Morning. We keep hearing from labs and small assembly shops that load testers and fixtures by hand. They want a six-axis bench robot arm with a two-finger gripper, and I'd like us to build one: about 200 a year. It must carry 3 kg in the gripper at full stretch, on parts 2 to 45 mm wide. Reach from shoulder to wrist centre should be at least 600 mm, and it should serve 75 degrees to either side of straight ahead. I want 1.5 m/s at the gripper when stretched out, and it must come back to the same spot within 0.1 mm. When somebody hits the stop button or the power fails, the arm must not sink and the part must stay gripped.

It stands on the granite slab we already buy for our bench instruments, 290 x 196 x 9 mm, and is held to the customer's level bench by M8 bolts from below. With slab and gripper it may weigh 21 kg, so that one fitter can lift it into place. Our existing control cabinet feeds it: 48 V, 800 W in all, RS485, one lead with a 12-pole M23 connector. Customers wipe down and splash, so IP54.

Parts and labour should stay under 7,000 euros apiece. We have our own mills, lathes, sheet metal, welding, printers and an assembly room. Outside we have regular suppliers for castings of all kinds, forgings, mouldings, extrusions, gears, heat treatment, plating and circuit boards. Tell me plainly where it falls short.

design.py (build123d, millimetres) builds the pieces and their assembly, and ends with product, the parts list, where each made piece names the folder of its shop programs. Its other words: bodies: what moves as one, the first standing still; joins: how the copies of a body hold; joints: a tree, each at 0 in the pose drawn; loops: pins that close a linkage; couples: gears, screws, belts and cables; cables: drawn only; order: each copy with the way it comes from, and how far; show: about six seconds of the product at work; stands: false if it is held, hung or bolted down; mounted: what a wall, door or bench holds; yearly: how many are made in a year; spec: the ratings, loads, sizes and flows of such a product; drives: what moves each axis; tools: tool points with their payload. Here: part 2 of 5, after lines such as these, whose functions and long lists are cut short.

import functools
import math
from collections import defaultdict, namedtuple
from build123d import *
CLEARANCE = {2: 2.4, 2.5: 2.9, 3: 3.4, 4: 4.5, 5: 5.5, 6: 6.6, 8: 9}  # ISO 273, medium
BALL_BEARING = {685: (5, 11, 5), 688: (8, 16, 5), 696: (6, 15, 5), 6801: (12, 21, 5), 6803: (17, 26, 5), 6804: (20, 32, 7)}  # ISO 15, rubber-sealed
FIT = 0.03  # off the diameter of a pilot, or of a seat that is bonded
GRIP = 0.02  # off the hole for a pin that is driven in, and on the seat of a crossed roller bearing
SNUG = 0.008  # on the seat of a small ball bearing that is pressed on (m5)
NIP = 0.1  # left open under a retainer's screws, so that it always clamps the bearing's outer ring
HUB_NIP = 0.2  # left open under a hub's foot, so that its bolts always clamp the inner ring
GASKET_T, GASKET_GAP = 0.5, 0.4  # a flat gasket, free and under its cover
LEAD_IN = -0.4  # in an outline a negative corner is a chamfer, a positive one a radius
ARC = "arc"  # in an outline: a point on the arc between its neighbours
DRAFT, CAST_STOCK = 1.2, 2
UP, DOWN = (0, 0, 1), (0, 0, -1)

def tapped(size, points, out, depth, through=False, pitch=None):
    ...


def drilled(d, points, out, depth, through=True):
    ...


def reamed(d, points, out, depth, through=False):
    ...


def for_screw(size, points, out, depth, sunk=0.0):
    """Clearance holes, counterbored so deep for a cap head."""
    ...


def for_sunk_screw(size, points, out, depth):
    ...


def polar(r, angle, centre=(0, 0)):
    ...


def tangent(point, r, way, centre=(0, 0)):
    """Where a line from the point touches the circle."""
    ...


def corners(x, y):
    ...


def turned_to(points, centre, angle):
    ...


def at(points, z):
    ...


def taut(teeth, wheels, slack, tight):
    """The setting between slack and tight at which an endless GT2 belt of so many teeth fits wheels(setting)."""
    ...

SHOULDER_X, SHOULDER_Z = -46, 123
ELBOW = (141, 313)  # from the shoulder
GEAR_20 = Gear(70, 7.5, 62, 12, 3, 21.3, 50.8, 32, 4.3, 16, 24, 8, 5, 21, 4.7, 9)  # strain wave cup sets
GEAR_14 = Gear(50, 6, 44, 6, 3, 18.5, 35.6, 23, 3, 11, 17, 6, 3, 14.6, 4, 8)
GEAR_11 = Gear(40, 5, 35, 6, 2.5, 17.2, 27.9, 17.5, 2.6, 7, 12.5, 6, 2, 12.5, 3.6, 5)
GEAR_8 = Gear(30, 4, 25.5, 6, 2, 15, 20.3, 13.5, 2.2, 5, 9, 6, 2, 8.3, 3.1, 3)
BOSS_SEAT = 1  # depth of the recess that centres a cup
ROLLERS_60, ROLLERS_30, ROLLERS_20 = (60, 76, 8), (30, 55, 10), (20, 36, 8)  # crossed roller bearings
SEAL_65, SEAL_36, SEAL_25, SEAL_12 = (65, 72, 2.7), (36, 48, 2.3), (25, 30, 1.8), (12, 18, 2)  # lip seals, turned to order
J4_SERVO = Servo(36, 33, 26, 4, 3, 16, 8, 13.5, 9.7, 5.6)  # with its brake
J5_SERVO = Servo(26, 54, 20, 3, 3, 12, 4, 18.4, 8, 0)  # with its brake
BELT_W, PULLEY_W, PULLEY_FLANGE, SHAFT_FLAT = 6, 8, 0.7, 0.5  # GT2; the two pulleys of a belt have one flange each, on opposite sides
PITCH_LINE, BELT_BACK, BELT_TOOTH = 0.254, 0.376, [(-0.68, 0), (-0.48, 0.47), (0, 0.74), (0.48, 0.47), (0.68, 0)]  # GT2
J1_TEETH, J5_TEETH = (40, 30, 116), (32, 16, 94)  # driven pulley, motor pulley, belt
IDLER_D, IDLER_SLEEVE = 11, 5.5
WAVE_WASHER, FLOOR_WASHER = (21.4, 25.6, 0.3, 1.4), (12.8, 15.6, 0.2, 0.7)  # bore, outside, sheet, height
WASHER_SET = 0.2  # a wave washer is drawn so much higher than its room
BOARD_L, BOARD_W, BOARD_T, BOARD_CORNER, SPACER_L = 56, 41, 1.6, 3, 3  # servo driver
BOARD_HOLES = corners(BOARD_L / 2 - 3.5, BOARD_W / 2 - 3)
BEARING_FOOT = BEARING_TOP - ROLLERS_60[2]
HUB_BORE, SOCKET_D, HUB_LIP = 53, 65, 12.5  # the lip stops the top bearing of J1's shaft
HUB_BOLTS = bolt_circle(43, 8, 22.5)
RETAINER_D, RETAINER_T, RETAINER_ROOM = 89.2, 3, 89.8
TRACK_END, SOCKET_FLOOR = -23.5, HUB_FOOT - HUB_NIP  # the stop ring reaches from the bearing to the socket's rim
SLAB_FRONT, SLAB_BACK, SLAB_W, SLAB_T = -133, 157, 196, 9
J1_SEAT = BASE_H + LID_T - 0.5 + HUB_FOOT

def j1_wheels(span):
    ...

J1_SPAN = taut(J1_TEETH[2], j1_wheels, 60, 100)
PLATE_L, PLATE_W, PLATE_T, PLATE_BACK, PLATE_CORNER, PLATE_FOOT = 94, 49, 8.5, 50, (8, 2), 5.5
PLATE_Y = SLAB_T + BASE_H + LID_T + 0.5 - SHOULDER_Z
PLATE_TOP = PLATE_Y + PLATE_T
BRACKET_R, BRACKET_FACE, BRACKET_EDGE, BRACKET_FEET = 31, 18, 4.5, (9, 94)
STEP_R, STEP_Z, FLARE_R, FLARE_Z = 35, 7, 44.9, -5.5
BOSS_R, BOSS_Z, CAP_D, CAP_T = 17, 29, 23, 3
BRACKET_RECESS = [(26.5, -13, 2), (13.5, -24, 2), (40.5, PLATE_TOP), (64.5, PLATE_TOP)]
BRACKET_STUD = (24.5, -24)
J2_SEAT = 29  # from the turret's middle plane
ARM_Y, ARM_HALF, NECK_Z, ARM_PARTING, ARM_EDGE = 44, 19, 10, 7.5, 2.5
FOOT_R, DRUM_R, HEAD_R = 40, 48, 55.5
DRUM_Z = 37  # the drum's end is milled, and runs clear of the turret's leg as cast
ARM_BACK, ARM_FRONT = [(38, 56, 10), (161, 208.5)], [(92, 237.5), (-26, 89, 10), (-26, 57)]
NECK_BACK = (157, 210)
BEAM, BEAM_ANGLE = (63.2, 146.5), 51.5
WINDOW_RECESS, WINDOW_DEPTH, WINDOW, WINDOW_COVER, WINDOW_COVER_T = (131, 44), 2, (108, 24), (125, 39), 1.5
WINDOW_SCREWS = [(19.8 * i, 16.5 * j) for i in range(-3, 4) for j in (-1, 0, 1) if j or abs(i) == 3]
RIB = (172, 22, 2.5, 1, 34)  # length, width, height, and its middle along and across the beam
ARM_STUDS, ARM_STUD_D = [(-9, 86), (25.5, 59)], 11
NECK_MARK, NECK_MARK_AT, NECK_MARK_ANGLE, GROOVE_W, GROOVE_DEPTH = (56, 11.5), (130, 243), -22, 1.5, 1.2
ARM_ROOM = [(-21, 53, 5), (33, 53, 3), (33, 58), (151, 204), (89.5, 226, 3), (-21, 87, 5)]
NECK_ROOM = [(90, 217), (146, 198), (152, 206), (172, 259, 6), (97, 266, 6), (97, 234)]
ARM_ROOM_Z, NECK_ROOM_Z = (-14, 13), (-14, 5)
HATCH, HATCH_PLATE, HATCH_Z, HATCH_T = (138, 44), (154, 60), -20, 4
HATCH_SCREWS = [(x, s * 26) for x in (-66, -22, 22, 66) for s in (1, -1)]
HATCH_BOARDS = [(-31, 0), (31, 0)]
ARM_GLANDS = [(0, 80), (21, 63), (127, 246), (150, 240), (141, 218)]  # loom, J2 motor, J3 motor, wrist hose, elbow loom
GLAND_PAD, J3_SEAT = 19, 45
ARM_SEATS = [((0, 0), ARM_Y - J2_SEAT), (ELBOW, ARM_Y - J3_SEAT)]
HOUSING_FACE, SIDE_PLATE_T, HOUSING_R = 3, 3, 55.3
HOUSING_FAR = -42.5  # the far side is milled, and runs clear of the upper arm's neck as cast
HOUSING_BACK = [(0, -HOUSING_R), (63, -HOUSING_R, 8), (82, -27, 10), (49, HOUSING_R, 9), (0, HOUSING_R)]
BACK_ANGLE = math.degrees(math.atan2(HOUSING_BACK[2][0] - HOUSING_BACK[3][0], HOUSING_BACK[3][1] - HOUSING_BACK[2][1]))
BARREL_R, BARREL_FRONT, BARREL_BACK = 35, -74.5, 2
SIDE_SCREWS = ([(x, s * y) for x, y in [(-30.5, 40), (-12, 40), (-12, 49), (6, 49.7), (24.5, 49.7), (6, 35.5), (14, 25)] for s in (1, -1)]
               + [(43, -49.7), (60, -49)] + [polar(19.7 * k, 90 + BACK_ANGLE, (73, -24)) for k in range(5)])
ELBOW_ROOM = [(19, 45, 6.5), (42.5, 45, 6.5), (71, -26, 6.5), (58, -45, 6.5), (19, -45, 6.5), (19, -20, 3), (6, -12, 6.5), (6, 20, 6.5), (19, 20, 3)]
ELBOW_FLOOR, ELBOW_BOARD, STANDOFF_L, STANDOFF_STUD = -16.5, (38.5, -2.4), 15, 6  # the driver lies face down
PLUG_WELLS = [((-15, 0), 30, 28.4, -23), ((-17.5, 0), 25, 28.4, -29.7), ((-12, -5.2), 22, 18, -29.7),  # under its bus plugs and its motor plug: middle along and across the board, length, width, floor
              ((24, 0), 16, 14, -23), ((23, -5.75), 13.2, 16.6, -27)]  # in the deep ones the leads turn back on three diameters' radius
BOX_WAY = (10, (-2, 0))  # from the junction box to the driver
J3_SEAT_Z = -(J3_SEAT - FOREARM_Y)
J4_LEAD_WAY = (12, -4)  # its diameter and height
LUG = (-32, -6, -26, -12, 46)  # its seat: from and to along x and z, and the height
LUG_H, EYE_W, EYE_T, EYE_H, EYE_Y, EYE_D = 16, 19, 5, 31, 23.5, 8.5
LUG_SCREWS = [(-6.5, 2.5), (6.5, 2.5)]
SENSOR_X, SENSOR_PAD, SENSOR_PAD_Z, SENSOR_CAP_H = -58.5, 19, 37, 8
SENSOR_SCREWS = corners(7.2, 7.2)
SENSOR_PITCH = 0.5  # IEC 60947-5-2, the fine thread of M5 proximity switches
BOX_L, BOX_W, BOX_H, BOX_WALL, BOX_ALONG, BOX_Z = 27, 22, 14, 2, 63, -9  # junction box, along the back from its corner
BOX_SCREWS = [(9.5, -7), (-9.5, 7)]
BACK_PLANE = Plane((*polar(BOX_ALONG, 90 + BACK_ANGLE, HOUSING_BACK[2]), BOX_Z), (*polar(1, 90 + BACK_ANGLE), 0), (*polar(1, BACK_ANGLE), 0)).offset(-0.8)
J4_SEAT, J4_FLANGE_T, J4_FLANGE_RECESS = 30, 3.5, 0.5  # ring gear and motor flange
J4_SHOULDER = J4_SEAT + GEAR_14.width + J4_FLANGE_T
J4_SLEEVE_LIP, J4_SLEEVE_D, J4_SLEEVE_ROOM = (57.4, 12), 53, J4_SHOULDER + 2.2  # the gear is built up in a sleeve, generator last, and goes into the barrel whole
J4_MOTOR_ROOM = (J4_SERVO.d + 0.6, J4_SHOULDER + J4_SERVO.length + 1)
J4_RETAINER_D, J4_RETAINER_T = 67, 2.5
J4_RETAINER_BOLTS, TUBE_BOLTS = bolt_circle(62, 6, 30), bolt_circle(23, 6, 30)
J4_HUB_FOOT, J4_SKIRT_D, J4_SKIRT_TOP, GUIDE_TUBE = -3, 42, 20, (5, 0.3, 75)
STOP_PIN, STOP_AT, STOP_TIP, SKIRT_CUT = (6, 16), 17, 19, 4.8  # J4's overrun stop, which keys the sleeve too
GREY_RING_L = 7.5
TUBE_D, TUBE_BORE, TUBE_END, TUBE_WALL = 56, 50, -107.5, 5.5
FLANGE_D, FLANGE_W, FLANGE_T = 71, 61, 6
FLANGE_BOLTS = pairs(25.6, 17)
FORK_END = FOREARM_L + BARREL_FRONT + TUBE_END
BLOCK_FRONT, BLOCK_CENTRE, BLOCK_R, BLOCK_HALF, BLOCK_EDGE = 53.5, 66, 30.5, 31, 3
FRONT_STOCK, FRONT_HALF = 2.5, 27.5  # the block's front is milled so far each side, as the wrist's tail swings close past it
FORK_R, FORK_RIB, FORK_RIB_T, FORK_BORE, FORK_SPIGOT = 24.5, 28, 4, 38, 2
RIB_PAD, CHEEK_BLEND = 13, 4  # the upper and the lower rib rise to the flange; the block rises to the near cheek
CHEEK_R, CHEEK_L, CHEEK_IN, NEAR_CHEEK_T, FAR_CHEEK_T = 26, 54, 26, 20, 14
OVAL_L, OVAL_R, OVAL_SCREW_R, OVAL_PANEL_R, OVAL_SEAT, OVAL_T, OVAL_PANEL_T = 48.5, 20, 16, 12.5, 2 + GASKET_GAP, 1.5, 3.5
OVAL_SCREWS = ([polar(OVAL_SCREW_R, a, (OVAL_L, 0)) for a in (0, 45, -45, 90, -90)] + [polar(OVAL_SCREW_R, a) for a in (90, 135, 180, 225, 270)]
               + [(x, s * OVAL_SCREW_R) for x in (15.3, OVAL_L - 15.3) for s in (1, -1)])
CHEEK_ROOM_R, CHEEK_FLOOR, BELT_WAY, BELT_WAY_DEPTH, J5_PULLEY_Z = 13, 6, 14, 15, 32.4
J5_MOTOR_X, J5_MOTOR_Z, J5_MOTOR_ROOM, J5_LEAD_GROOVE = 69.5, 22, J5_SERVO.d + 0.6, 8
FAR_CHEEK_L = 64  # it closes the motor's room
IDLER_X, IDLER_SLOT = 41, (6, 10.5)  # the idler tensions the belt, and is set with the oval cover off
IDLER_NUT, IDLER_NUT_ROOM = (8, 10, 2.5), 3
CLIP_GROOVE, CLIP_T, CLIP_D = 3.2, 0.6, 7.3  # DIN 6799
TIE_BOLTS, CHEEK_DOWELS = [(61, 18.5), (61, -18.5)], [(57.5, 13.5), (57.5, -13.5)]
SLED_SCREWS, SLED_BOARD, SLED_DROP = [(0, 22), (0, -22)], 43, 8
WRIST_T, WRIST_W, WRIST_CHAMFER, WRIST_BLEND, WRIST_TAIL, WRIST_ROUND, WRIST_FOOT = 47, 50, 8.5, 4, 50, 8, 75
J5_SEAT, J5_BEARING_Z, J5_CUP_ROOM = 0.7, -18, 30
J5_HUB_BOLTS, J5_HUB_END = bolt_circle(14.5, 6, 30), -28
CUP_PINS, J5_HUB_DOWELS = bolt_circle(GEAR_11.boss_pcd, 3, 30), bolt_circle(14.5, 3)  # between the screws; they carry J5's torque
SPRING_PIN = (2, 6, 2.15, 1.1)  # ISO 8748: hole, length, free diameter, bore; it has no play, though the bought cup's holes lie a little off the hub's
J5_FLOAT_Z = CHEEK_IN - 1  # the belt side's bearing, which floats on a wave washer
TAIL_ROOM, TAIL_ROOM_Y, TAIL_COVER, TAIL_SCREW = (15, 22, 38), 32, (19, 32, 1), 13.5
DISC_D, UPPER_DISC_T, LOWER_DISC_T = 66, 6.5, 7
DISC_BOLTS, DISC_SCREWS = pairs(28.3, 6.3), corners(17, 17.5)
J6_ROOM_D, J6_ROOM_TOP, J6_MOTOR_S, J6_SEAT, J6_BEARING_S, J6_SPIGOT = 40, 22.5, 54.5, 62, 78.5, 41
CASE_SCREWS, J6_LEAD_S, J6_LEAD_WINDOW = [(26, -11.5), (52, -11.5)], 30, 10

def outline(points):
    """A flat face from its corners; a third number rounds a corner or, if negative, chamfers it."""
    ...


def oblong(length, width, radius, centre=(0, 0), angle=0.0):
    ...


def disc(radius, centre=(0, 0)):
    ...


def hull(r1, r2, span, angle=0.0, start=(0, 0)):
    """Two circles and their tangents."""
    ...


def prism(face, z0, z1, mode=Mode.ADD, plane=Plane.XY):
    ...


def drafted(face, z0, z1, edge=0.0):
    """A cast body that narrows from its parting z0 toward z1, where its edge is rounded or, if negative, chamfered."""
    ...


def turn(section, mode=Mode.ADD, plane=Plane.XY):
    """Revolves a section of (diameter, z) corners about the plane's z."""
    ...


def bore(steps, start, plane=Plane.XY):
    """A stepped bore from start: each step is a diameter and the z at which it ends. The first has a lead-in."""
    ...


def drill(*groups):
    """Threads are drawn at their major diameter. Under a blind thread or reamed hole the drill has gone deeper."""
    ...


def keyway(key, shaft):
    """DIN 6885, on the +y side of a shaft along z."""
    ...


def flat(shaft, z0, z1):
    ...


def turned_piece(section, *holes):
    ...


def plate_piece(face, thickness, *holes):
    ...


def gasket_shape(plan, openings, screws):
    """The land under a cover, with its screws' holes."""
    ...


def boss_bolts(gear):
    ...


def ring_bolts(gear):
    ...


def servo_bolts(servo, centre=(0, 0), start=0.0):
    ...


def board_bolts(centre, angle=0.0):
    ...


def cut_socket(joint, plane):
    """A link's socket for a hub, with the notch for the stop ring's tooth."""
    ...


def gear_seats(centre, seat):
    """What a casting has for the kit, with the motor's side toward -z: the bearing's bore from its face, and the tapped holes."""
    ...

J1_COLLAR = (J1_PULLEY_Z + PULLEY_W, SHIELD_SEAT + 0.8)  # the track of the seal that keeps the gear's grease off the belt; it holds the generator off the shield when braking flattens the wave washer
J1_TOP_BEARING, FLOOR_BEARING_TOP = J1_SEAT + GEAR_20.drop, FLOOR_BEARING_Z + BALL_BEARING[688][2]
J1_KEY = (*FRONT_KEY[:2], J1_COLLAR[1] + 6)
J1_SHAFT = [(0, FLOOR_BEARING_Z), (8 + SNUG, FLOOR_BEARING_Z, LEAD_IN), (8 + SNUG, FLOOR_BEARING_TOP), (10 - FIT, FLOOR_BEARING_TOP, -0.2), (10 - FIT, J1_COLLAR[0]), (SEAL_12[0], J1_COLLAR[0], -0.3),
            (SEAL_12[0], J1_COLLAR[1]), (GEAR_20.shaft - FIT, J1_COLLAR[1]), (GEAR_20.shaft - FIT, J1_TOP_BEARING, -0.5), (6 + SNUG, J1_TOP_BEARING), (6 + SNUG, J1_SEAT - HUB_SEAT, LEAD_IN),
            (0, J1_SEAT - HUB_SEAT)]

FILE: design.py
def make_j1_shaft():
    with BuildPart() as shaft:
        turn(J1_SHAFT)
        flat(10, FLOOR_BEARING_TOP, J1_COLLAR[0])
        plane, slot = keyway(J1_KEY, GEAR_20.shaft)
        prism(slot, 0, J1_KEY[0], Mode.SUBTRACT, plane)
    return shaft.part


# ---------------------------------------------------------------- turret

J1_PLANE = Plane((-SHOULDER_X, SLAB_T + J1_SEAT - SHOULDER_Z, 0), (1, 0, 0), (0, -1, 0))  # the kits' frames in the turret
J2_PLANE = Plane((0, 0, -J2_SEAT), (1, 0, 0), DOWN)
PLATE_UNDER = J1_PLANE.origin.Y - PLATE_Y - 0.7  # as milled, in the J1 kit's frame
TURRET_HOLES = [tapped(4, [tuple(J1_PLANE.from_local_coords(p)) for p in at(HUB_BOLTS, SOCKET_FLOOR)], (0, -1, 0), 6.4),
                tapped(4, [tuple(J2_PLANE.from_local_coords(p)) for p in at(HUB_BOLTS, SOCKET_FLOOR)], DOWN, 9),
                drilled(10, [(0, 0, BOSS_Z - CAP_T)], UP, BOSS_Z - CAP_T + J2_SEAT + SOCKET_FLOOR)]


def bracket_side():
    """The sloping leg: tangents from its two feet to the head, run on into the plate."""
    front, back = [(x, PLATE_TOP) for x in BRACKET_FEET]
    a, b = tangent(front, BRACKET_R, -1), tangent(back, BRACKET_R, 1)
    feet = [tuple(Vector(p) + (Vector(foot) - Vector(p)) * 1.04)[:2] for p, foot in ((a, front), (b, back))]
    return outline([b, (*polar(BRACKET_R, 135), ARC), a, *feet])


def plate_section(half, middle=0.0):
    """Across the plate, whose edges flare toward the lid; with the stock under it."""
    edge = [(half + PLATE_FOOT, PLATE_Y - CAST_STOCK), (half + PLATE_FOOT, PLATE_Y + 1.8), (half + 0.6, PLATE_Y + 2.4, 4.5), (half, PLATE_TOP + 0.3, 1.5)]
    return outline([(middle + x, *rest) for x, *rest in edge] + [(middle - x, *rest) for x, *rest in edge[::-1]])


@functools.cache
def turret_casting():
    middle = PLATE_BACK - SHOULDER_X - PLATE_L / 2
    with BuildPart() as casting:
        add([drafted(plate_section(PLATE_L / 2, middle), FLARE_Z, way * PLATE_W) for way in (1, -1)])
        prism(plate_section(PLATE_W / 2), -PLATE_L, PLATE_L, Mode.INTERSECT, Plane((middle, 0, 0), DOWN, (1, 0, 0)))
        front, back = ((PLATE_L + PLATE_W) / 2 - corner for corner in PLATE_CORNER)
        for way in (1, -1):  # the four corners, two at a time
            prism(plate_section((front + back) / 8 ** 0.5, (back - front) / 8 ** 0.5), -PLATE_L, PLATE_L, Mode.INTERSECT, Plane((middle, 0, 0), (1, 0, way), (-way, 0, 1)))
        leg = drafted(bracket_side(), FLARE_Z, BRACKET_FACE)
        add(leg.fillet(BRACKET_EDGE, [e for e in leg.faces().sort_by(Axis.Z)[-1].edges() if e.center().Y > PLATE_TOP]))
        turn([(0, FLARE_Z), (2 * FLARE_R, FLARE_Z), (2 * FLARE_R - 0.1, FLARE_Z + 2.6, 1.2), (2 * STEP_R + 0.3, FLARE_Z + 4.5, 4), (2 * STEP_R, STEP_Z, 2.5), (0, STEP_Z)])
        turn([(0, BRACKET_FACE - 1), (2 * BOSS_R + 11, BRACKET_FACE - 1), (2 * BOSS_R + 11, BRACKET_FACE), (2 * BOSS_R + 1, BRACKET_FACE, 4.5), (2 * BOSS_R, BOSS_Z, 3.5), (0, BOSS_Z)])
        add(drafted(outline(BRACKET_RECESS), BRACKET_FACE + 0.1, BRACKET_FACE - 3), mode=Mode.SUBTRACT)
        turn([(0, BRACKET_FACE - 4), (6.2, BRACKET_FACE - 4), (6, BRACKET_FACE - 0.5, 2), (0, BRACKET_FACE - 0.5)], plane=Plane((*BRACKET_STUD, 0)))
    return casting.part


def make_turret():
    with BuildPart() as turret:
        add(turret_casting())
        prism(oblong(2 * PLATE_L, 2 * PLATE_L, 1), PLATE_UNDER, 0, Mode.SUBTRACT, J1_PLANE)
        prism(disc(SOCKET_D / 2), PLATE_UNDER, TRACK_END, plane=J1_PLANE)
        cut_socket("J1", J1_PLANE)
        cut_socket("J2", J2_PLANE)
        bore([(CAP_D, BOSS_Z - CAP_T)], BOSS_Z)
        drill(*TURRET_HOLES)
    return turret.part


CAP = [(0, 0), (CAP_D - 0.06, 0, LEAD_IN), (CAP_D - 0.06, CAP_T, -0.8), (0, CAP_T)]


def make_shoulder_cap():
    return turned_piece(CAP)


# ---------------------------------------------------------------- upper arm

def on_beam(points):
    return turned_to(points, BEAM, BEAM_ANGLE)


def beam_oblong(size, radius):
    return oblong(*size, radius, BEAM, BEAM_ANGLE)


ARM_FOOT = [tangent(ARM_FRONT[-1], FOOT_R, 1), (0, -FOOT_R, ARC), tangent(ARM_BACK[0], FOOT_R, -1)]
ARM_HEAD = [NECK_BACK, tangent(NECK_BACK, HEAD_R, 1, ELBOW), (*polar(HEAD_R, 90, ELBOW), ARC), (ARM_FRONT[0][0], ELBOW[1] - math.sqrt(HEAD_R ** 2 - (ELBOW[0] - ARM_FRONT[0][0]) ** 2))]


def arm_side():
    return outline(ARM_FOOT + ARM_BACK + ARM_FRONT)


def neck_mark(grow=0.0):
    return oblong(NECK_MARK[0] + grow, NECK_MARK[1] + grow, 1.8 + grow / 2, NECK_MARK_AT, NECK_MARK_ANGLE)


ARM_HOLES = [*(h for seat in ARM_SEATS for h in gear_seats(*seat)[1]),
             tapped(2, at(on_beam(WINDOW_SCREWS), ARM_HALF - WINDOW_DEPTH), UP, ARM_HALF - WINDOW_DEPTH - ARM_ROOM_Z[1], True),
             tapped(3, at(on_beam(HATCH_SCREWS), HATCH_Z), DOWN, ARM_ROOM_Z[0] - HATCH_Z, True), tapped(12, at(ARM_GLANDS, HATCH_Z), DOWN, ARM_ROOM_Z[0] - HATCH_Z, True)]


@functools.cache
def arm_casting():
    with BuildPart() as casting:
        add(drafted(outline(ARM_FOOT + ARM_BACK + ARM_HEAD + ARM_FRONT), ARM_PARTING, -ARM_HALF, -ARM_EDGE))
        add(drafted(arm_side(), ARM_PARTING, ARM_HALF, -ARM_EDGE))
        add(drafted(outline([*ARM_HEAD, ARM_FRONT[0], on_beam([(60, 0)])[0]]), ARM_PARTING, NECK_Z, -1.8))
        rib = oblong(RIB[0], 2 * RIB[2] + 2, 1.5, on_beam([RIB[3:]])[0], BEAM_ANGLE)
        add([drafted(rib, ARM_PARTING, RIB[1] / 2, -0.8), drafted(rib, ARM_PARTING, -RIB[1] / 2, -0.8)])
        turn([(0, ARM_PARTING), (2 * DRUM_R + 1, ARM_PARTING), (2 * DRUM_R - 0.3, DRUM_Z, 2.4), (0, DRUM_Z)])
        for stud in ARM_STUDS:
            add(drafted(disc(ARM_STUD_D / 2, stud), ARM_HALF, ARM_HALF + 3.5, 1.5))
        add(drafted(beam_oblong(HATCH_PLATE, 5), -ARM_HALF, HATCH_Z))
        for gland in ARM_GLANDS:
            add(drafted(disc(GLAND_PAD / 2, gland), -ARM_HALF, HATCH_Z))
    return casting.part


@functools.cache
def arm_core():
    with BuildPart() as core:
        prism(outline(ARM_ROOM), *ARM_ROOM_Z)
        prism(outline(NECK_ROOM), *NECK_ROOM_Z)
        prism(beam_oblong(WINDOW, 5), 0, ARM_HALF + 2)
        prism(beam_oblong(HATCH, 5), HATCH_Z - 2, 0)
    return core.part


def make_upper_arm():
    with BuildPart() as arm:
        add(arm_casting())
        add(arm_core(), mode=Mode.SUBTRACT)
        prism((disc(DRUM_R + 2) - arm_side()).faces()[0], ARM_PARTING, ARM_HALF, Mode.SUBTRACT)  # the drum overhangs the arm's foot
        prism(disc(RETAINER_D / 2, ELBOW), NECK_Z, ARM_SEATS[1][1] - BEARING_FOOT)
        prism(disc(RETAINER_ROOM / 2), ARM_SEATS[0][1] - BEARING_FOOT, DRUM_Z, Mode.SUBTRACT)
        for centre, seat in ARM_SEATS:
            bore(gear_seats(centre, seat)[0], seat - BEARING_FOOT, Plane((*centre, 0)))
            bore([(GEAR_20.od, seat)], -ARM_HALF, Plane((*centre, 0)))
        prism(beam_oblong(WINDOW_RECESS, 3), ARM_HALF - WINDOW_DEPTH, ARM_HALF, Mode.SUBTRACT)
        prism((neck_mark(GROOVE_W) - neck_mark(-GROOVE_W)).faces()[0], NECK_Z - GROOVE_DEPTH, NECK_Z, Mode.SUBTRACT)
        drill(*ARM_HOLES)
    return arm.part


WINDOW_COVER_HOLES = [for_screw(2, at(WINDOW_SCREWS, WINDOW_COVER_T), UP, WINDOW_COVER_T)]
DRIVER_PLATE_HOLES = [for_screw(3, at(HATCH_SCREWS, 0), DOWN, HATCH_T), tapped(2.5, at([p for c in HATCH_BOARDS for p in board_bolts(c)], HATCH_T), UP, HATCH_T, True)]


def make_arm_cover():
    return plate_piece(oblong(*WINDOW_COVER, 2), WINDOW_COVER_T, *WINDOW_COVER_HOLES)


def make_driver_plate():
    return plate_piece(oblong(*HATCH_PLATE, 5), HATCH_T, *DRIVER_PLATE_HOLES)


def arm_gasket_shape():
    return gasket_shape(oblong(*WINDOW_COVER, 2), [oblong(*WINDOW, 5)], WINDOW_COVER_HOLES)


def hatch_gasket_shape():
    return gasket_shape(oblong(*HATCH_PLATE, 5), [oblong(*HATCH, 5)], DRIVER_PLATE_HOLES[:1])


def make_arm_gasket():
    return plate_piece(arm_gasket_shape(), GASKET_T)


def make_hatch_gasket():
    return plate_piece(hatch_gasket_shape(), GASKET_T)


# ---------------------------------------------------------------- elbow housing

J3_PLANE = Plane((0, 0, J3_SEAT_Z), (1, 0, 0), DOWN)
J4_PLANE = Plane((BARREL_FRONT, 0, 0), (0, 0, 1), (1, 0, 0))  # its x points at the sensor
LUG_PLANE = Plane(((LUG[0] + LUG[1]) / 2, LUG[4], (LUG[2] + LUG[3]) / 2), (1, 0, 0), (0, 1, 0))
BARREL_STEPS = [J4_SLEEVE_LIP, (J4_SLEEVE_D, J4_SLEEVE_ROOM), J4_MOTOR_ROOM]


def placed_on(plane, points, z=0.0):
    return [tuple(plane.from_local_coords(p)) for p in at(points, z)]


ELBOW_HOLES = [tapped(2, at(SIDE_SCREWS, HOUSING_FACE), UP, 6), tapped(2.5, at(board_bolts(ELBOW_BOARD, 90 + BACK_ANGLE), ELBOW_FLOOR), UP, STANDOFF_STUD + 0.2),
               tapped(2, at(turned_to(SENSOR_SCREWS, (SENSOR_X, 0), 0), SENSOR_PAD_Z), UP, 5), tapped(5, [(SENSOR_X, 0, SENSOR_PAD_Z)], UP, 11, True, SENSOR_PITCH),
               tapped(4, placed_on(J3_PLANE, HUB_BOLTS, SOCKET_FLOOR), DOWN, 6.4),
               tapped(2.5, placed_on(J4_PLANE, J4_RETAINER_BOLTS), (-1, 0, 0), 6.5),
               drilled(J4_LEAD_WAY[0], [(BARREL_FRONT + J4_MOTOR_ROOM[1], 0, J4_LEAD_WAY[1])], (-1, 0, 0), 8),
               tapped(3, placed_on(LUG_PLANE, LUG_SCREWS), (0, 1, 0), 7), tapped(2, placed_on(BACK_PLANE, BOX_SCREWS), tuple(BACK_PLANE.z_dir), 5.4),
               drilled(BOX_WAY[0], placed_on(BACK_PLANE, [BOX_WAY[1]]), tuple(BACK_PLANE.z_dir), 14), reamed(STOP_PIN[0] - GRIP, [(BARREL_FRONT + STOP_AT, BARREL_R, 0)], (0, 1, 0), 9, True)]


def housing_side():
    with BuildSketch() as side:
        add(outline(HOUSING_BACK))
        Circle(HOUSING_R)
    return side.face()


def barrel_plan(grow):
    return oblong(2 * HOUSING_R, 2 * (BARREL_R + grow), 1.4 + grow, (BARREL_BACK + grow - HOUSING_R, 0))


def box_flat():
    """What the mill takes off the back for the junction box."""
    return oblong(BOX_L + 14, 14, 6.5, tuple(BACK_PLANE.offset(7).origin)[:2], 90 + BACK_ANGLE)


def plug_wells():
    """Each well's plan and floor."""
    return [(oblong(length, width, 6.5, turned_to([middle], ELBOW_BOARD, 90 + BACK_ANGLE)[0], 90 + BACK_ANGLE), floor) for middle, length, width, floor in PLUG_WELLS]


def sensor_pad():
    return oblong(SENSOR_PAD + 1, SENSOR_PAD + 1, 2, (SENSOR_X, 0))


def lug_plan(grow=0.0):
    return oblong(LUG[1] - LUG[0] + grow, LUG[3] - LUG[2] + grow, 3 + grow / 2)


@functools.cache
def elbow_casting():
    with BuildPart() as casting:
        add([drafted(housing_side(), 0, HOUSING_FAR, -1.5), drafted(housing_side(), 0, HOUSING_FACE + CAST_STOCK)])
        barrel = Solid.make_cylinder(BARREL_R, BARREL_BACK - BARREL_FRONT + 1, J4_PLANE).split(Plane((BARREL_BACK, 0, 0), z_dir=(-1, 0, -math.tan(math.radians(DRAFT)))))
        add(barrel.fillet(2, barrel.faces().sort_by(Axis.X)[-1].edges()))
        add(drafted(sensor_pad(), SENSOR_PAD_Z - 8, SENSOR_PAD_Z))
        fillet(casting.edges(Select.NEW), 1.5)
    return casting.part


def make_elbow_housing():
    with BuildPart() as housing:
        add(elbow_casting())
        prism((disc(2 * HOUSING_R) - barrel_plan(0.2)).faces()[0], HOUSING_FACE, HOUSING_FACE + CAST_STOCK, Mode.SUBTRACT)
        prism(outline(ELBOW_ROOM), ELBOW_FLOOR, HOUSING_FACE, Mode.SUBTRACT)
        for well, floor in plug_wells():
            prism(well, floor, ELBOW_FLOOR, Mode.SUBTRACT)
        prism(disc(RETAINER_ROOM / 2 + 1), TRACK_END, 0, Mode.SUBTRACT, J3_PLANE)
        cut_socket("J3", J3_PLANE)
        bore(BARREL_STEPS, 0, J4_PLANE)
        prism(lug_plan(0.4), 0, LUG_H, Mode.SUBTRACT, LUG_PLANE)
        prism(box_flat(), BOX_Z - BOX_W / 2 - 0.5, HOUSING_FACE, Mode.SUBTRACT)
        drill(*ELBOW_HOLES)
    return housing.part


def side_plate_outline():
    with BuildSketch() as plate:
        add(housing_side())
        add(barrel_plan(0.7), mode=Mode.SUBTRACT)
        fillet(plate.vertices().group_by(Axis.X)[0], 1)
    return plate.face()


SIDE_PLATE_HOLES = [for_screw(2, at(SIDE_SCREWS, SIDE_PLATE_T), UP, SIDE_PLATE_T)]


def make_side_plate():
    return plate_piece(side_plate_outline(), SIDE_PLATE_T, *SIDE_PLATE_HOLES)


def side_gasket_shape():
    return gasket_shape(side_plate_outline(), [outline(ELBOW_ROOM)], SIDE_PLATE_HOLES)


def make_side_gasket():
    return plate_piece(side_gasket_shape(), GASKET_T)


LUG_HOLES = [for_screw(3, at(LUG_SCREWS, LUG_H), UP, LUG_H, 6)]
EYE_X = (EYE_W - LUG[1] + LUG[0]) / 2
EYE_PLANE = Plane((EYE_X, (LUG[2] - LUG[3]) / 2 + EYE_T, 0), (1, 0, 0), (0, -1, 0))


def make_cable_lug():
    with BuildPart() as lug:
        prism(lug_plan(), 0, LUG_H)
        chamfer(lug.faces().sort_by(Axis.Z)[-1].edges(), 0.5)
        prism(outline([(-EYE_W / 2, LUG_H - 2), (EYE_W / 2, LUG_H - 2), (EYE_W / 2, EYE_H, 3.5), (-EYE_W / 2, EYE_H, 3.5)]), 0, EYE_T, plane=EYE_PLANE)
        prism(disc(EYE_D / 2, (0, EYE_Y)), 0, EYE_T, Mode.SUBTRACT, EYE_PLANE)
        drill(*LUG_HOLES)
    return lug.part


SENSOR_CAP_HOLES = [for_screw(2, at(SENSOR_SCREWS, 2), UP, 2)]
HOSE_D, LOOM_D = 6, 7

def make_sensor_cap():
    with BuildPart() as cap:
        prism(oblong(SENSOR_PAD, SENSOR_PAD, 2), 0, 2)
        prism(oblong(10.4, 10.4, 1.5), 2, SENSOR_CAP_H - 2)
        chamfer(cap.faces().sort_by(Axis.Z)[-1].edges(), 0.6)
        prism(disc(HOSE_D / 2 + 1.4), 2, SENSOR_CAP_H)  # the collar round the hose
        drill(*SENSOR_CAP_HOLES, drilled(HOSE_D + 0.4, [(0, 0, SENSOR_CAP_H)], UP, SENSOR_CAP_H))
    return cap.part


BOX_HOLES = [for_screw(2, at(BOX_SCREWS, BOX_H), UP, BOX_H, 9)]
BOX_HOSE, BOX_LOOM = (BOX_L / 2, 1.5, 7), (-1, -BOX_W / 2, 7.5)


def box_plan():
    return oblong(BOX_L, BOX_W, 2.6)


def box_gasket_shape():
    return gasket_shape(box_plan(), [disc(BOX_W / 2 - 2 * BOX_WALL)], BOX_HOLES)


def make_box_gasket():
    return plate_piece(box_gasket_shape(), GASKET_T)


def make_junction_box():
    with BuildPart() as box:
        prism(box_plan(), 0, BOX_H)
        fillet(box.faces().sort_by(Axis.Z)[-1].edges(), 0.8)
        prism(oblong(BOX_L - 2 * BOX_WALL, BOX_W - 2 * BOX_WALL, 1), 0, BOX_H - BOX_WALL, Mode.SUBTRACT)
        for screw in BOX_SCREWS:
            prism(disc(3.4, screw), 0, BOX_H - 1)
        drill(*BOX_HOLES, drilled(HOSE_D + 0.4, [BOX_HOSE], (1, 0, 0), 3), drilled(HOSE_D + 0.4, [BOX_LOOM], (0, -1, 0), 3))
    return box.part


# ---------------------------------------------------------------- J4 and forearm tube

J4_BOSS = J4_SEAT - GEAR_14.drop
J4_HUB = [(GUIDE_TUBE[0] + FIT, J4_HUB_FOOT), (ROLLERS_30[0] - FIT, J4_HUB_FOOT, LEAD_IN), (ROLLERS_30[0] - FIT, -0.5), (ROLLERS_30[0] + GRIP, 0), (ROLLERS_30[0] + GRIP, ROLLERS_30[2]), (38, ROLLERS_30[2]),
          (38, ROLLERS_30[2] + 0.6), (J4_SKIRT_D, ROLLERS_30[2] + 0.6), (J4_SKIRT_D, J4_SKIRT_TOP, -0.3), (37, J4_SKIRT_TOP, -0.3), (37, J4_BOSS + BOSS_SEAT),
          (GEAR_14.boss + FIT, J4_BOSS + BOSS_SEAT, -0.3), (GEAR_14.boss + FIT, J4_BOSS), (GUIDE_TUBE[0] + FIT, J4_BOSS)]
J4_HUB_HOLES = [tapped(3, at(boss_bolts(GEAR_14), J4_BOSS), UP, 6.2), tapped(3, at(TUBE_BOLTS, J4_HUB_FOOT), DOWN, 7.5)]


def make_j4_hub():
    with BuildPart() as hub:
        turn([*J4_HUB[:-1], (*J4_HUB[-1], LEAD_IN)])
        with Locations((0, SKIRT_CUT, J4_BOSS + BOSS_SEAT)):  # what is left of the skirt meets the stop pin, and its edge is the sensor's mark
            Box(2 * J4_SKIRT_D, J4_SKIRT_D, J4_SKIRT_TOP, align=(Align.CENTER, Align.MAX, Align.MIN), mode=Mode.SUBTRACT)
        drill(*J4_HUB_HOLES)
    return hub.part


J4_SLEEVE = [(ROLLERS_30[1], 2 * NIP, -0.3), (J4_SLEEVE_LIP[0] - FIT, 2 * NIP, -0.2), (J4_SLEEVE_LIP[0] - FIT, J4_SLEEVE_LIP[1], -0.3), (J4_SLEEVE_D - 0.3, J4_SLEEVE_LIP[1]),
             (J4_SLEEVE_D - 0.3, J4_SHOULDER - 0.5, -0.3), (GEAR_14.od, J4_SHOULDER - 0.5, -0.3), (GEAR_14.od, J4_SEAT), (38, J4_SEAT), (38, J4_SKIRT_TOP + 0.6),
             (J4_SKIRT_D + 2, J4_SKIRT_TOP + 0.6), (J4_SKIRT_D + 2, ROLLERS_30[2]), (ROLLERS_30[1], ROLLERS_30[2])]
J4_SLEEVE_HOLES = [tapped(3, at(ring_bolts(GEAR_14), J4_SEAT), UP, 7.3), reamed(STOP_PIN[0] + FIT, [(0, -J4_SLEEVE_D / 2, STOP_AT)], (0, -1, 0), 5, True),
                   drilled(CLEARANCE[5], [(J4_SLEEVE_D / 2, 0, SENSOR_X - BARREL_FRONT)], (1, 0, 0), 5)]
J4_FLANGE = [(37, 0), (GEAR_14.od - FIT, 0, LEAD_IN), (GEAR_14.od - FIT, J4_FLANGE_T, LEAD_IN), (J4_SERVO.pilot + FIT, J4_FLANGE_T, -0.3), (J4_SERVO.pilot + FIT, J4_FLANGE_RECESS), (37, J4_FLANGE_RECESS)]
J4_FLANGE_HOLES = [for_screw(3, at(ring_bolts(GEAR_14), 0), DOWN, J4_FLANGE_T), for_sunk_screw(J4_SERVO.screw, at(servo_bolts(J4_SERVO), J4_FLANGE_RECESS), DOWN, J4_FLANGE_T - J4_FLANGE_RECESS)]
J4_RETAINER = [(SEAL_36[1], -J4_RETAINER_T, -0.3), (J4_RETAINER_D - 0.06, -J4_RETAINER_T, -0.3), (J4_RETAINER_D - 0.06, -NIP),
               (ROLLERS_30[1] - 0.4, -NIP), (ROLLERS_30[1] - 0.4, 0), (SEAL_36[1], 0)]
J4_RETAINER_HOLES = [for_screw(2.5, at(J4_RETAINER_BOLTS, -J4_RETAINER_T), DOWN, J4_RETAINER_T)]
GREY_RING = [(TUBE_D + 0.8, -GREY_RING_L), (TUBE_D + 4, -GREY_RING_L), (2 * BARREL_R + 0.4, -4.8, 1), (2 * BARREL_R + 0.4, 0, -0.3), (J4_RETAINER_D, 0), (J4_RETAINER_D, -4.2), (TUBE_D + 0.8, -4.2)]
TUBE_BACK, TUBE_FLOOR = J4_HUB_FOOT - TUBE_WALL, J4_HUB_FOOT - HUB_NIP
FOREARM_TUBE = [(TUBE_BORE, TUBE_END, LEAD_IN), (FLANGE_D, TUBE_END, -0.6), (FLANGE_D, TUBE_END + FLANGE_T, -0.6), (TUBE_D, TUBE_END + FLANGE_T, 0.4), (TUBE_D, J4_HUB_FOOT, LEAD_IN),
                (SEAL_36[0], J4_HUB_FOOT), (SEAL_36[0], 0, -0.3), (ROLLERS_30[0], 0, -0.3), (ROLLERS_30[0], TUBE_FLOOR), (16, TUBE_FLOOR), (16, TUBE_BACK), (TUBE_BORE, TUBE_BACK)]
TUBE_HOLES = [for_screw(3, at(TUBE_BOLTS, TUBE_FLOOR), UP, TUBE_FLOOR - TUBE_BACK), for_screw(2.5, at(FLANGE_BOLTS, TUBE_END), DOWN, FLANGE_T)]


def make_j4_sleeve():
    return turned_piece(J4_SLEEVE, *J4_SLEEVE_HOLES)


def make_j4_motor_flange():
    return turned_piece(J4_FLANGE, *J4_FLANGE_HOLES)


def make_j4_retainer():
    return turned_piece(J4_RETAINER, *J4_RETAINER_HOLES)


def make_grey_ring():
    return turned_piece(GREY_RING)


def make_guide_tube():
    d, wall, length = GUIDE_TUBE
    return turned_piece([(d - 2 * wall, 0), (d, 0), (d, length), (d - 2 * wall, length)])


def make_forearm_tube():
    with BuildPart() as tube:
        turn(FOREARM_TUBE)
        prism(outline(corners(FLANGE_W / 2, FLANGE_W / 2)), TUBE_END, 0, Mode.INTERSECT)
        drill(*TUBE_HOLES)
    return tube.part


# ---------------------------------------------------------------- fork

FLANGE_PLANE = Plane((FORK_END, 0, 0), (0, 0, 1), (1, 0, 0))
J5_MOTOR = (J5_MOTOR_X, 0)
FORK_HOLES = [for_screw(4, at(TIE_BOLTS, CHEEK_IN), UP, 2 * CHEEK_IN), reamed(3 - GRIP, at(CHEEK_DOWELS, CHEEK_IN), UP, 5), reamed(3 - GRIP, at(CHEEK_DOWELS, -CHEEK_IN), DOWN, 5),
              for_screw(2.5, placed_on(FLANGE_PLANE, FLANGE_BOLTS), (1, 0, 0), FLANGE_T), tapped(2.5, placed_on(FLANGE_PLANE, SLED_SCREWS, FORK_SPIGOT), (1, 0, 0), 6)]
J5_MOTOR_HOLES = [for_sunk_screw(J5_SERVO.screw, at(servo_bolts(J5_SERVO, J5_MOTOR, 180), CHEEK_IN), UP, CHEEK_IN - J5_MOTOR_Z),
                  reamed(J5_SERVO.pilot + FIT, at([J5_MOTOR], CHEEK_IN), UP, CHEEK_IN - J5_MOTOR_Z, True)]
FORK_SPIGOT_D = TUBE_BORE - 0.1
FORK_ROOM_END = J5_MOTOR_X + 9
FORK_COLLAR, FLANGE_BACK = 2 * FORK_RIB + 0.4, 2.3  # outside the collar so much is milled off the flange's back for the bolt heads
RUN_OUT_D, RUN_OUT_AT = 63, 70  # that cut runs out so far each side of the level, and spares the ribs' pads


def cheek_side(length, grow=0.0):
    return hull(CHEEK_R + grow, CHEEK_R + grow, length)


def lead_groove():
    """Lets the J5 motor's leads pass as it slides in."""
    return hull(J5_LEAD_GROOVE / 2, J5_LEAD_GROOVE / 2, J5_MOTOR_ROOM / 2, start=J5_MOTOR)


def flange_outline():
    return (disc(FLANGE_D / 2) & outline(corners(FLANGE_W / 2, FLANGE_W / 2))).faces()[0]


def flange_webs():
    """What stays on the flange's back, from the upper rib's pad to the lower's."""
    reach = polar(FORK_COLLAR / 2, RUN_OUT_AT)[0] - 1
    run_outs = [disc(RUN_OUT_D / 2, p) for p in corners(*polar((FORK_COLLAR + RUN_OUT_D) / 2, RUN_OUT_AT))]
    return outline(corners(reach, FLANGE_W / 2)).cut(*run_outs).faces().sort_by(SortBy.AREA)[-1]


@functools.cache
def fork_casting():
    block = Face(Wire([Edge.make_three_point_arc((BLOCK_CENTRE, -BLOCK_R), (BLOCK_CENTRE + BLOCK_R, 0), (BLOCK_CENTRE, BLOCK_R)),
                       *Wire.make_polygon([(BLOCK_CENTRE, BLOCK_R), (BLOCK_FRONT, BLOCK_R), (BLOCK_FRONT, -BLOCK_R), (BLOCK_CENTRE, -BLOCK_R)], close=False).edges()]))
    front_stock = outline(turned_to(corners(FRONT_STOCK, BLOCK_R), (BLOCK_FRONT, 0), 0))
    rib_x, rib_l = (BLOCK_CENTRE + FORK_END) / 2, FORK_END - BLOCK_CENTRE - 2
    lip, foot = 2 * CHEEK_R + 2.8, 2 * (CHEEK_R + CHEEK_BLEND) + 4
    with BuildPart() as blend:
        turn([(0, 0), (foot, 0), (foot, BLOCK_HALF - 0.1), (lip + 1, BLOCK_HALF + 0.2, CHEEK_BLEND), (lip, BLOCK_HALF + CHEEK_BLEND), (0, BLOCK_HALF + CHEEK_BLEND)], plane=Plane((CHEEK_L, 0, 0)))
        add(drafted(block, 0, BLOCK_HALF + 2 * CHEEK_BLEND, -BLOCK_EDGE - 2 * CHEEK_BLEND), mode=Mode.INTERSECT)
    with BuildPart() as casting:
        turn([(0, BLOCK_CENTRE - FORK_END), (2 * FORK_R, BLOCK_CENTRE - FORK_END), (2 * FORK_R, -FLANGE_T - 2.6, 2), (FORK_COLLAR, -FLANGE_T - 2.2), (FORK_COLLAR, 0), (0, 0)], plane=FLANGE_PLANE)
        for way in (1, -1):
            add(drafted(block, 0, way * BLOCK_HALF, -BLOCK_EDGE))
            add(drafted(front_stock, 0, way * FRONT_HALF))
            add(drafted(oblong(rib_l, FORK_RIB_T + 0.8, 0.9, (rib_x, 0)), 0, way * FORK_RIB))
            add(drafted(oblong(rib_l, 2 * FORK_RIB, 1, (rib_x, 0)), 0, way * FORK_RIB_T / 2))
            add(drafted(oblong(RIB_PAD + 1, FLANGE_W - 0.2, 1, (FORK_END - FLANGE_T - (RIB_PAD - 1) / 2, 0)), 0, way * FORK_RIB_T / 2))
        add(blend.part)
    return casting.part


def make_fork():
    with BuildPart() as fork:
        add(fork_casting())
        prism(outline(corners(BLOCK_FRONT, 2 * BLOCK_R)), -2 * BLOCK_HALF, 2 * BLOCK_HALF, Mode.SUBTRACT)
        prism(flange_outline(), -FLANGE_T, 0, plane=FLANGE_PLANE)
        prism(flange_webs(), -FLANGE_T - FLANGE_BACK, -FLANGE_T, plane=FLANGE_PLANE)
        turn([(0, 0), (FORK_SPIGOT_D, 0), (FORK_SPIGOT_D, FORK_SPIGOT, LEAD_IN), (0, FORK_SPIGOT)], plane=FLANGE_PLANE)
        prism(disc(FORK_BORE / 2), FORK_ROOM_END - FORK_END, FORK_SPIGOT, Mode.SUBTRACT, FLANGE_PLANE)
        for way, length in ((1, CHEEK_L), (-1, FAR_CHEEK_L)):
            prism(cheek_side(length, 0.2), way * CHEEK_IN, way * (BLOCK_HALF + CHEEK_BLEND), Mode.SUBTRACT)
        prism(disc(J5_MOTOR_ROOM / 2, J5_MOTOR), -CHEEK_IN, J5_MOTOR_Z, Mode.SUBTRACT)
        prism(lead_groove(), -CHEEK_IN, J5_LEAD_GROOVE - FORK_BORE / 2, Mode.SUBTRACT)
        drill(*FORK_HOLES, *J5_MOTOR_HOLES)
    return fork.part


def oval(radius):
    return hull(radius, radius, OVAL_L)


CHEEK_STEP, CHEEK_EDGE, CHEEK_CROWN = 2.8, 2, 4  # the step round a cheek, the radius of its two edges, and its height


def cheek_blank(length, thickness):
    """The crowned plate, its inner face on z = 0, with the cover's seat and the room under it."""
    with BuildPart() as cheek:
        prism(cheek_side(length), 0, thickness - CHEEK_CROWN)
        fillet(cheek.faces().sort_by(Axis.Z)[-1].edges(), CHEEK_EDGE)
        prism(cheek_side(length, -CHEEK_STEP), thickness - CHEEK_CROWN, thickness)
        fillet(cheek.faces().sort_by(Axis.Z)[-1].edges(), CHEEK_EDGE)
        prism(oval(OVAL_R + 0.3), thickness - OVAL_SEAT, thickness, Mode.SUBTRACT)
        prism(oval(CHEEK_ROOM_R), CHEEK_FLOOR, thickness, Mode.SUBTRACT)
    return cheek.part


def belt_way():
    return hull(BELT_WAY / 2, BELT_WAY / 2, J5_MOTOR_X - CHEEK_L - 7, start=(CHEEK_L + 7, 0))


def idler_slot(width):
    return hull(width / 2, width / 2, IDLER_SLOT[1] - IDLER_SLOT[0], 90, (IDLER_X, IDLER_SLOT[0]))


def idler_room():
    return idler_slot(IDLER_D + 1.6)


def idler_nut_room(grow=0.0):
    return oblong(IDLER_NUT[0] + 0.4 + grow, IDLER_NUT[1] + IDLER_SLOT[1] - IDLER_SLOT[0] + 0.4 + grow, 2.6 + grow / 2, (IDLER_X, sum(IDLER_SLOT) / 2))


def j5_wheels(idler_y):
    return [(0, 0, J5_TEETH[0] / math.pi), (IDLER_X, idler_y, -IDLER_D / 2 - BELT_BACK), (*J5_MOTOR, J5_TEETH[1] / math.pi)]


IDLER_AT = (IDLER_X, taut(J5_TEETH[2], j5_wheels, *IDLER_SLOT[::-1]))
J1_WHEELS, J5_WHEELS = j1_wheels(J1_SPAN), j5_wheels(IDLER_AT[1])
NEAR_SEAT, FAR_SEAT = NEAR_CHEEK_T - OVAL_SEAT, FAR_CHEEK_T - OVAL_SEAT
WASHER_Z = J5_FLOAT_Z + BALL_BEARING[6803][2]
NEAR_CHEEK_STEPS = [(BALL_BEARING[6803][1], WASHER_Z + WAVE_WASHER[3] - WASHER_SET - CHEEK_IN), (WAVE_WASHER[0], CHEEK_FLOOR)]
NEAR_CHEEK_HOLES = [tapped(2.5, at(OVAL_SCREWS[1:], NEAR_SEAT), UP, 5.5), tapped(2.5, at(OVAL_SCREWS[:1], NEAR_SEAT), UP, NEAR_SEAT - BELT_WAY_DEPTH, True),
                    tapped(4, at(TIE_BOLTS, 0), DOWN, 8.5), reamed(3 + GRIP, at(CHEEK_DOWELS, 0), DOWN, 4.5)]
FAR_CHEEK_RIM = (23.5, 1)  # clamps the bearing's inner ring
FAR_MOTOR_ROOM = J5_SERVO.length - J5_MOTOR_Z - CHEEK_IN + 0.5
FAR_CHEEK_STEPS = [(BALL_BEARING[6804][0], HUB_NIP - J5_HUB_END - CHEEK_IN)]
FAR_CHEEK_HOLES = [tapped(2.5, at(OVAL_SCREWS[1:], FAR_SEAT), UP, 5.5), for_screw(4, at(TIE_BOLTS, FAR_CHEEK_T), UP, FAR_CHEEK_T, 8),
                   reamed(3 + GRIP, at(CHEEK_DOWELS, 0), DOWN, 4.5), for_screw(2.5, at(J5_HUB_BOLTS, CHEEK_FLOOR), UP, CHEEK_FLOOR),
                   tapped(2.5, at(OVAL_SCREWS[:1], FAR_SEAT), UP, FAR_SEAT - FAR_MOTOR_ROOM, True),
                   reamed(2 + GRIP, at(J5_HUB_DOWELS, FAR_CHEEK_STEPS[0][1]), DOWN, CHEEK_FLOOR - FAR_CHEEK_STEPS[0][1], True)]
IDLER_NUT_HOLES = [tapped(3, [(0, 0, IDLER_NUT[2])], UP, IDLER_NUT[2], True)]


def make_belt_cheek():
    with BuildPart() as cheek:
        add(cheek_blank(CHEEK_L, NEAR_CHEEK_T))
        bore(NEAR_CHEEK_STEPS, 0)
        prism(belt_way(), 0, BELT_WAY_DEPTH, Mode.SUBTRACT)
        prism(idler_room(), CHEEK_FLOOR, NEAR_SEAT, Mode.SUBTRACT)
        prism(idler_nut_room(), 0, IDLER_NUT_ROOM, Mode.SUBTRACT)
        prism(idler_slot(CLEARANCE[3]), 0, CHEEK_FLOOR, Mode.SUBTRACT)
        drill(*NEAR_CHEEK_HOLES)
    return cheek.part


def make_far_cheek():
    with BuildPart() as cheek:
        add(cheek_blank(FAR_CHEEK_L, FAR_CHEEK_T))
        prism(disc(FAR_CHEEK_RIM[0] / 2), -FAR_CHEEK_RIM[1], 0)
        bore(FAR_CHEEK_STEPS, -FAR_CHEEK_RIM[1])
        prism(disc(J5_MOTOR_ROOM / 2, J5_MOTOR), 0, FAR_MOTOR_ROOM, Mode.SUBTRACT)
        drill(*FAR_CHEEK_HOLES)
    return cheek.part


def idler_nut_outline():
    return oblong(*IDLER_NUT[:2], 2.5)


def make_idler_nut():
    return plate_piece(idler_nut_outline(), IDLER_NUT[2], *IDLER_NUT_HOLES)


def make_slot_patch():
    """Glued over the idler nut's room, it keeps water out of the slot; the nut still moves under it."""
    return plate_piece(idler_nut_room(6), GASKET_T)


OVAL_HOLES = [for_screw(2.5, at(OVAL_SCREWS, OVAL_T), UP, OVAL_T)]


def make_oval_cover():
    with BuildPart() as cover:
        prism(oval(OVAL_PANEL_R), 0, OVAL_PANEL_T)
        chamfer(cover.faces().sort_by(Axis.Z)[-1].edges(), 0.8)
        prism(oval(OVAL_R), 0, OVAL_T)
        drill(*OVAL_HOLES)
    return cover.part


def oval_gasket_shape():
    return gasket_shape(oval(OVAL_R), [oval(CHEEK_ROOM_R)], OVAL_HOLES)


def make_oval_gasket():
    return plate_piece(oval_gasket_shape(), GASKET_T)


SLED_T, SLED_L = 3, 75
SLED_HOLES = [for_screw(2.5, at(SLED_SCREWS, SLED_T), UP, SLED_T)]
SLED_PLANE = Plane((-SLED_DROP, 0, SLED_BOARD), (0, 0, 1), (1, 0, 0))
SLED_PILOTS = drilled(1.9, placed_on(SLED_PLANE, BOARD_HOLES, SPACER_L), (1, 0, 0), SPACER_L + SLED_T)


def make_board_sled():
    with BuildPart() as sled:
        prism(disc(TUBE_BORE / 2 - 0.5), 0, SLED_T)
        prism(disc(FORK_BORE / 2), 0, SLED_T, Mode.SUBTRACT)
        prism(oblong(SLED_L, BOARD_W + 2, 1, (SLED_L / 2 - SLED_BOARD, 0)), -SLED_T, 0, plane=SLED_PLANE)
        prism(oblong(38, 22, 5), -SLED_T, 0, Mode.SUBTRACT, SLED_PLANE)
        for hole in BOARD_HOLES:
            prism(disc(2.8, hole), 0, SPACER_L, plane=SLED_PLANE)
        drill(*SLED_HOLES, SLED_PILOTS)
    return sled.part


# ---------------------------------------------------------------- wrist

TOOL_PLANE = Plane((0, 0, 0), (1, 0, 0), (0, -1, 0))  # z is s
WRIST_FRONT = Plane((-WRIST_T / 2, 0, 0), (0, -1, 0), (-1, 0, 0))  # x is s
WRIST_BACK = Plane((WRIST_T / 2, TAIL_ROOM_Y, 0), (0, 1, 0), (1, 0, 0))
WRIST_NEAR_STEPS = [(GEAR_11.od, J5_SEAT), (J5_CUP_ROOM, J5_BEARING_Z + 2), (27, J5_BEARING_Z)]
WRIST_FAR_STEPS = [(BALL_BEARING[6804][1] + FIT, J5_BEARING_Z)]
TAIL_SCREWS = [(0, TAIL_SCREW), (0, -TAIL_SCREW)]
WRIST_HOLES = [tapped(2.5, at(ring_bolts(GEAR_11), J5_SEAT), UP, 8), tapped(2.5, placed_on(TOOL_PLANE, DISC_SCREWS, WRIST_FOOT), (0, -1, 0), 7.5),
               tapped(2, placed_on(WRIST_FRONT, CASE_SCREWS), (-1, 0, 0), 4), drilled(J6_LEAD_WINDOW, placed_on(WRIST_FRONT, [(J6_LEAD_S, 0)]), (-1, 0, 0), 4.5),
               tapped(2, placed_on(WRIST_BACK, TAIL_SCREWS), (1, 0, 0), 5)]


@functools.cache
def wrist_section():
    return outline([(x, y, -WRIST_CHAMFER) for x, y in corners(WRIST_T / 2, WRIST_W / 2)])


def make_wrist_body():
    side = [(-WRIST_T / 2, -WRIST_FOOT), (WRIST_T / 2, -WRIST_FOOT), (WRIST_T / 2, WRIST_TAIL), (-WRIST_T / 2, WRIST_TAIL)]
    with BuildPart() as body:
        prism(outline(side), -WRIST_W / 2, WRIST_W / 2)
        chamfer(body.edges().filter_by(Axis.Y), WRIST_CHAMFER)
        fillet(body.faces().sort_by(Axis.Y)[-1].edges(), WRIST_ROUND)
        prism(wrist_section().fillet_2d(WRIST_BLEND, wrist_section().vertices()), -WRIST_TAIL, WRIST_FOOT, Mode.INTERSECT, TOOL_PLANE)
        bore(WRIST_NEAR_STEPS, WRIST_W / 2)
        bore(WRIST_FAR_STEPS, -WRIST_W / 2)
        bore([(J6_ROOM_D, J6_ROOM_TOP)], WRIST_FOOT, TOOL_PLANE)
        prism(oblong(*TAIL_ROOM[:2], 6.5), -TAIL_ROOM[2], 0, Mode.SUBTRACT, WRIST_BACK)
        drill(*WRIST_HOLES)
    return body.part


TAIL_COVER_HOLES = [for_screw(2, at(TAIL_SCREWS, TAIL_COVER[2]), UP, TAIL_COVER[2])]


def make_tail_cover():
    return plate_piece(oblong(*TAIL_COVER[:2], 3), TAIL_COVER[2], *TAIL_COVER_HOLES)


J5_BOSS = J5_SEAT - GEAR_11.drop
J5_HUB = [(0, J5_HUB_END), (20 - FIT, J5_HUB_END, LEAD_IN), (20 - FIT, -WRIST_W / 2 - 0.5), (20, -WRIST_W / 2), (20, J5_BEARING_Z), (23.5, J5_BEARING_Z), (23.5, J5_BOSS + BOSS_SEAT, -0.3),
          (GEAR_11.boss + FIT, J5_BOSS + BOSS_SEAT, -0.3), (GEAR_11.boss + FIT, J5_BOSS), (6, J5_BOSS), (6, J5_HUB_END + 3), (0, J5_HUB_END + 3)]
J5_HUB_HOLES = [tapped(2, at(boss_bolts(GEAR_11), J5_BOSS), UP, 4.4), tapped(2.5, at(J5_HUB_BOLTS, J5_HUB_END), DOWN, 5),
                reamed(SPRING_PIN[0], at(CUP_PINS, J5_BOSS), UP, 4), reamed(2 - GRIP, at(J5_HUB_DOWELS, J5_HUB_END), DOWN, 3.5)]
TRUNNION_Z, TRUNNION_END, TRUNNION_FLANGE = J5_SEAT + GEAR_11.width, CHEEK_IN + BALL_BEARING[6803][2], 5
INPUT_BEARINGS = (TRUNNION_Z + 4.5, TRUNNION_END - 5)
TRUNNION = [(29, TRUNNION_Z), (GEAR_11.od - FIT, TRUNNION_Z, LEAD_IN), (GEAR_11.od - FIT, TRUNNION_Z + TRUNNION_FLANGE, LEAD_IN), (19.5, TRUNNION_Z + TRUNNION_FLANGE, 0.4), (19.5, J5_FLOAT_Z),
            (17, J5_FLOAT_Z), (17, TRUNNION_END, LEAD_IN), (11, TRUNNION_END, -0.3), (11, INPUT_BEARINGS[1]), (9, INPUT_BEARINGS[1]), (9, INPUT_BEARINGS[0] + 5), (11, INPUT_BEARINGS[0] + 5),
            (11, INPUT_BEARINGS[0]), (14, INPUT_BEARINGS[0]), (14, TRUNNION_Z + 0.6), (29, TRUNNION_Z + 0.6)]
TRUNNION_HOLES = [for_screw(2.5, at(ring_bolts(GEAR_11), TRUNNION_Z + TRUNNION_FLANGE), UP, TRUNNION_FLANGE)]
CLIP_Z, CLIP_ROOM = J5_PULLEY_Z + PULLEY_W, CLIP_T + 0.1
J5_SHAFT_Z = (J5_SEAT + 0.3, CLIP_Z + 2)
J5_SHAFT = [(0, J5_SHAFT_Z[0]), (5 - FIT, J5_SHAFT_Z[0], -0.3), (5 - FIT, INPUT_BEARINGS[0] - 0.8), (5 + SNUG, INPUT_BEARINGS[0]), (5 + SNUG, INPUT_BEARINGS[0] + 5), (6.5, INPUT_BEARINGS[0] + 5),
            (6.5, INPUT_BEARINGS[1]), (5 + SNUG, INPUT_BEARINGS[1]), (5 + SNUG, TRUNNION_END), (5 - FIT, J5_PULLEY_Z), (5 - FIT, J5_SHAFT_Z[1], -0.3), (0, J5_SHAFT_Z[1])]
J5_FLATS = [(J5_SHAFT_Z[0], TRUNNION_Z + GEAR_11.hub_l), (J5_PULLEY_Z, J5_SHAFT_Z[1])]


def make_j5_hub():
    return turned_piece(J5_HUB, *J5_HUB_HOLES)


def make_j5_trunnion():
    return turned_piece(TRUNNION, *TRUNNION_HOLES)


def make_j5_shaft():
    with BuildPart() as shaft:
        turn(J5_SHAFT)
        turn([(CLIP_GROOVE, CLIP_Z), (6, CLIP_Z), (6, CLIP_Z + CLIP_ROOM), (CLIP_GROOVE, CLIP_Z + CLIP_ROOM)], Mode.SUBTRACT)
        for z0, z1 in J5_FLATS:
            flat(5, z0, z1)
    return shaft.part


DISC_JOINT = WRIST_FOOT + UPPER_DISC_T
DISC_END = DISC_JOINT + LOWER_DISC_T
J6_BEARING_END = J6_BEARING_S + ROLLERS_20[2]
J6_RING_S = J6_SEAT - GEAR_8.width
J6_BOSS = J6_SEAT + GEAR_8.drop
J6_FLOOR = J6_RING_S - 0.3
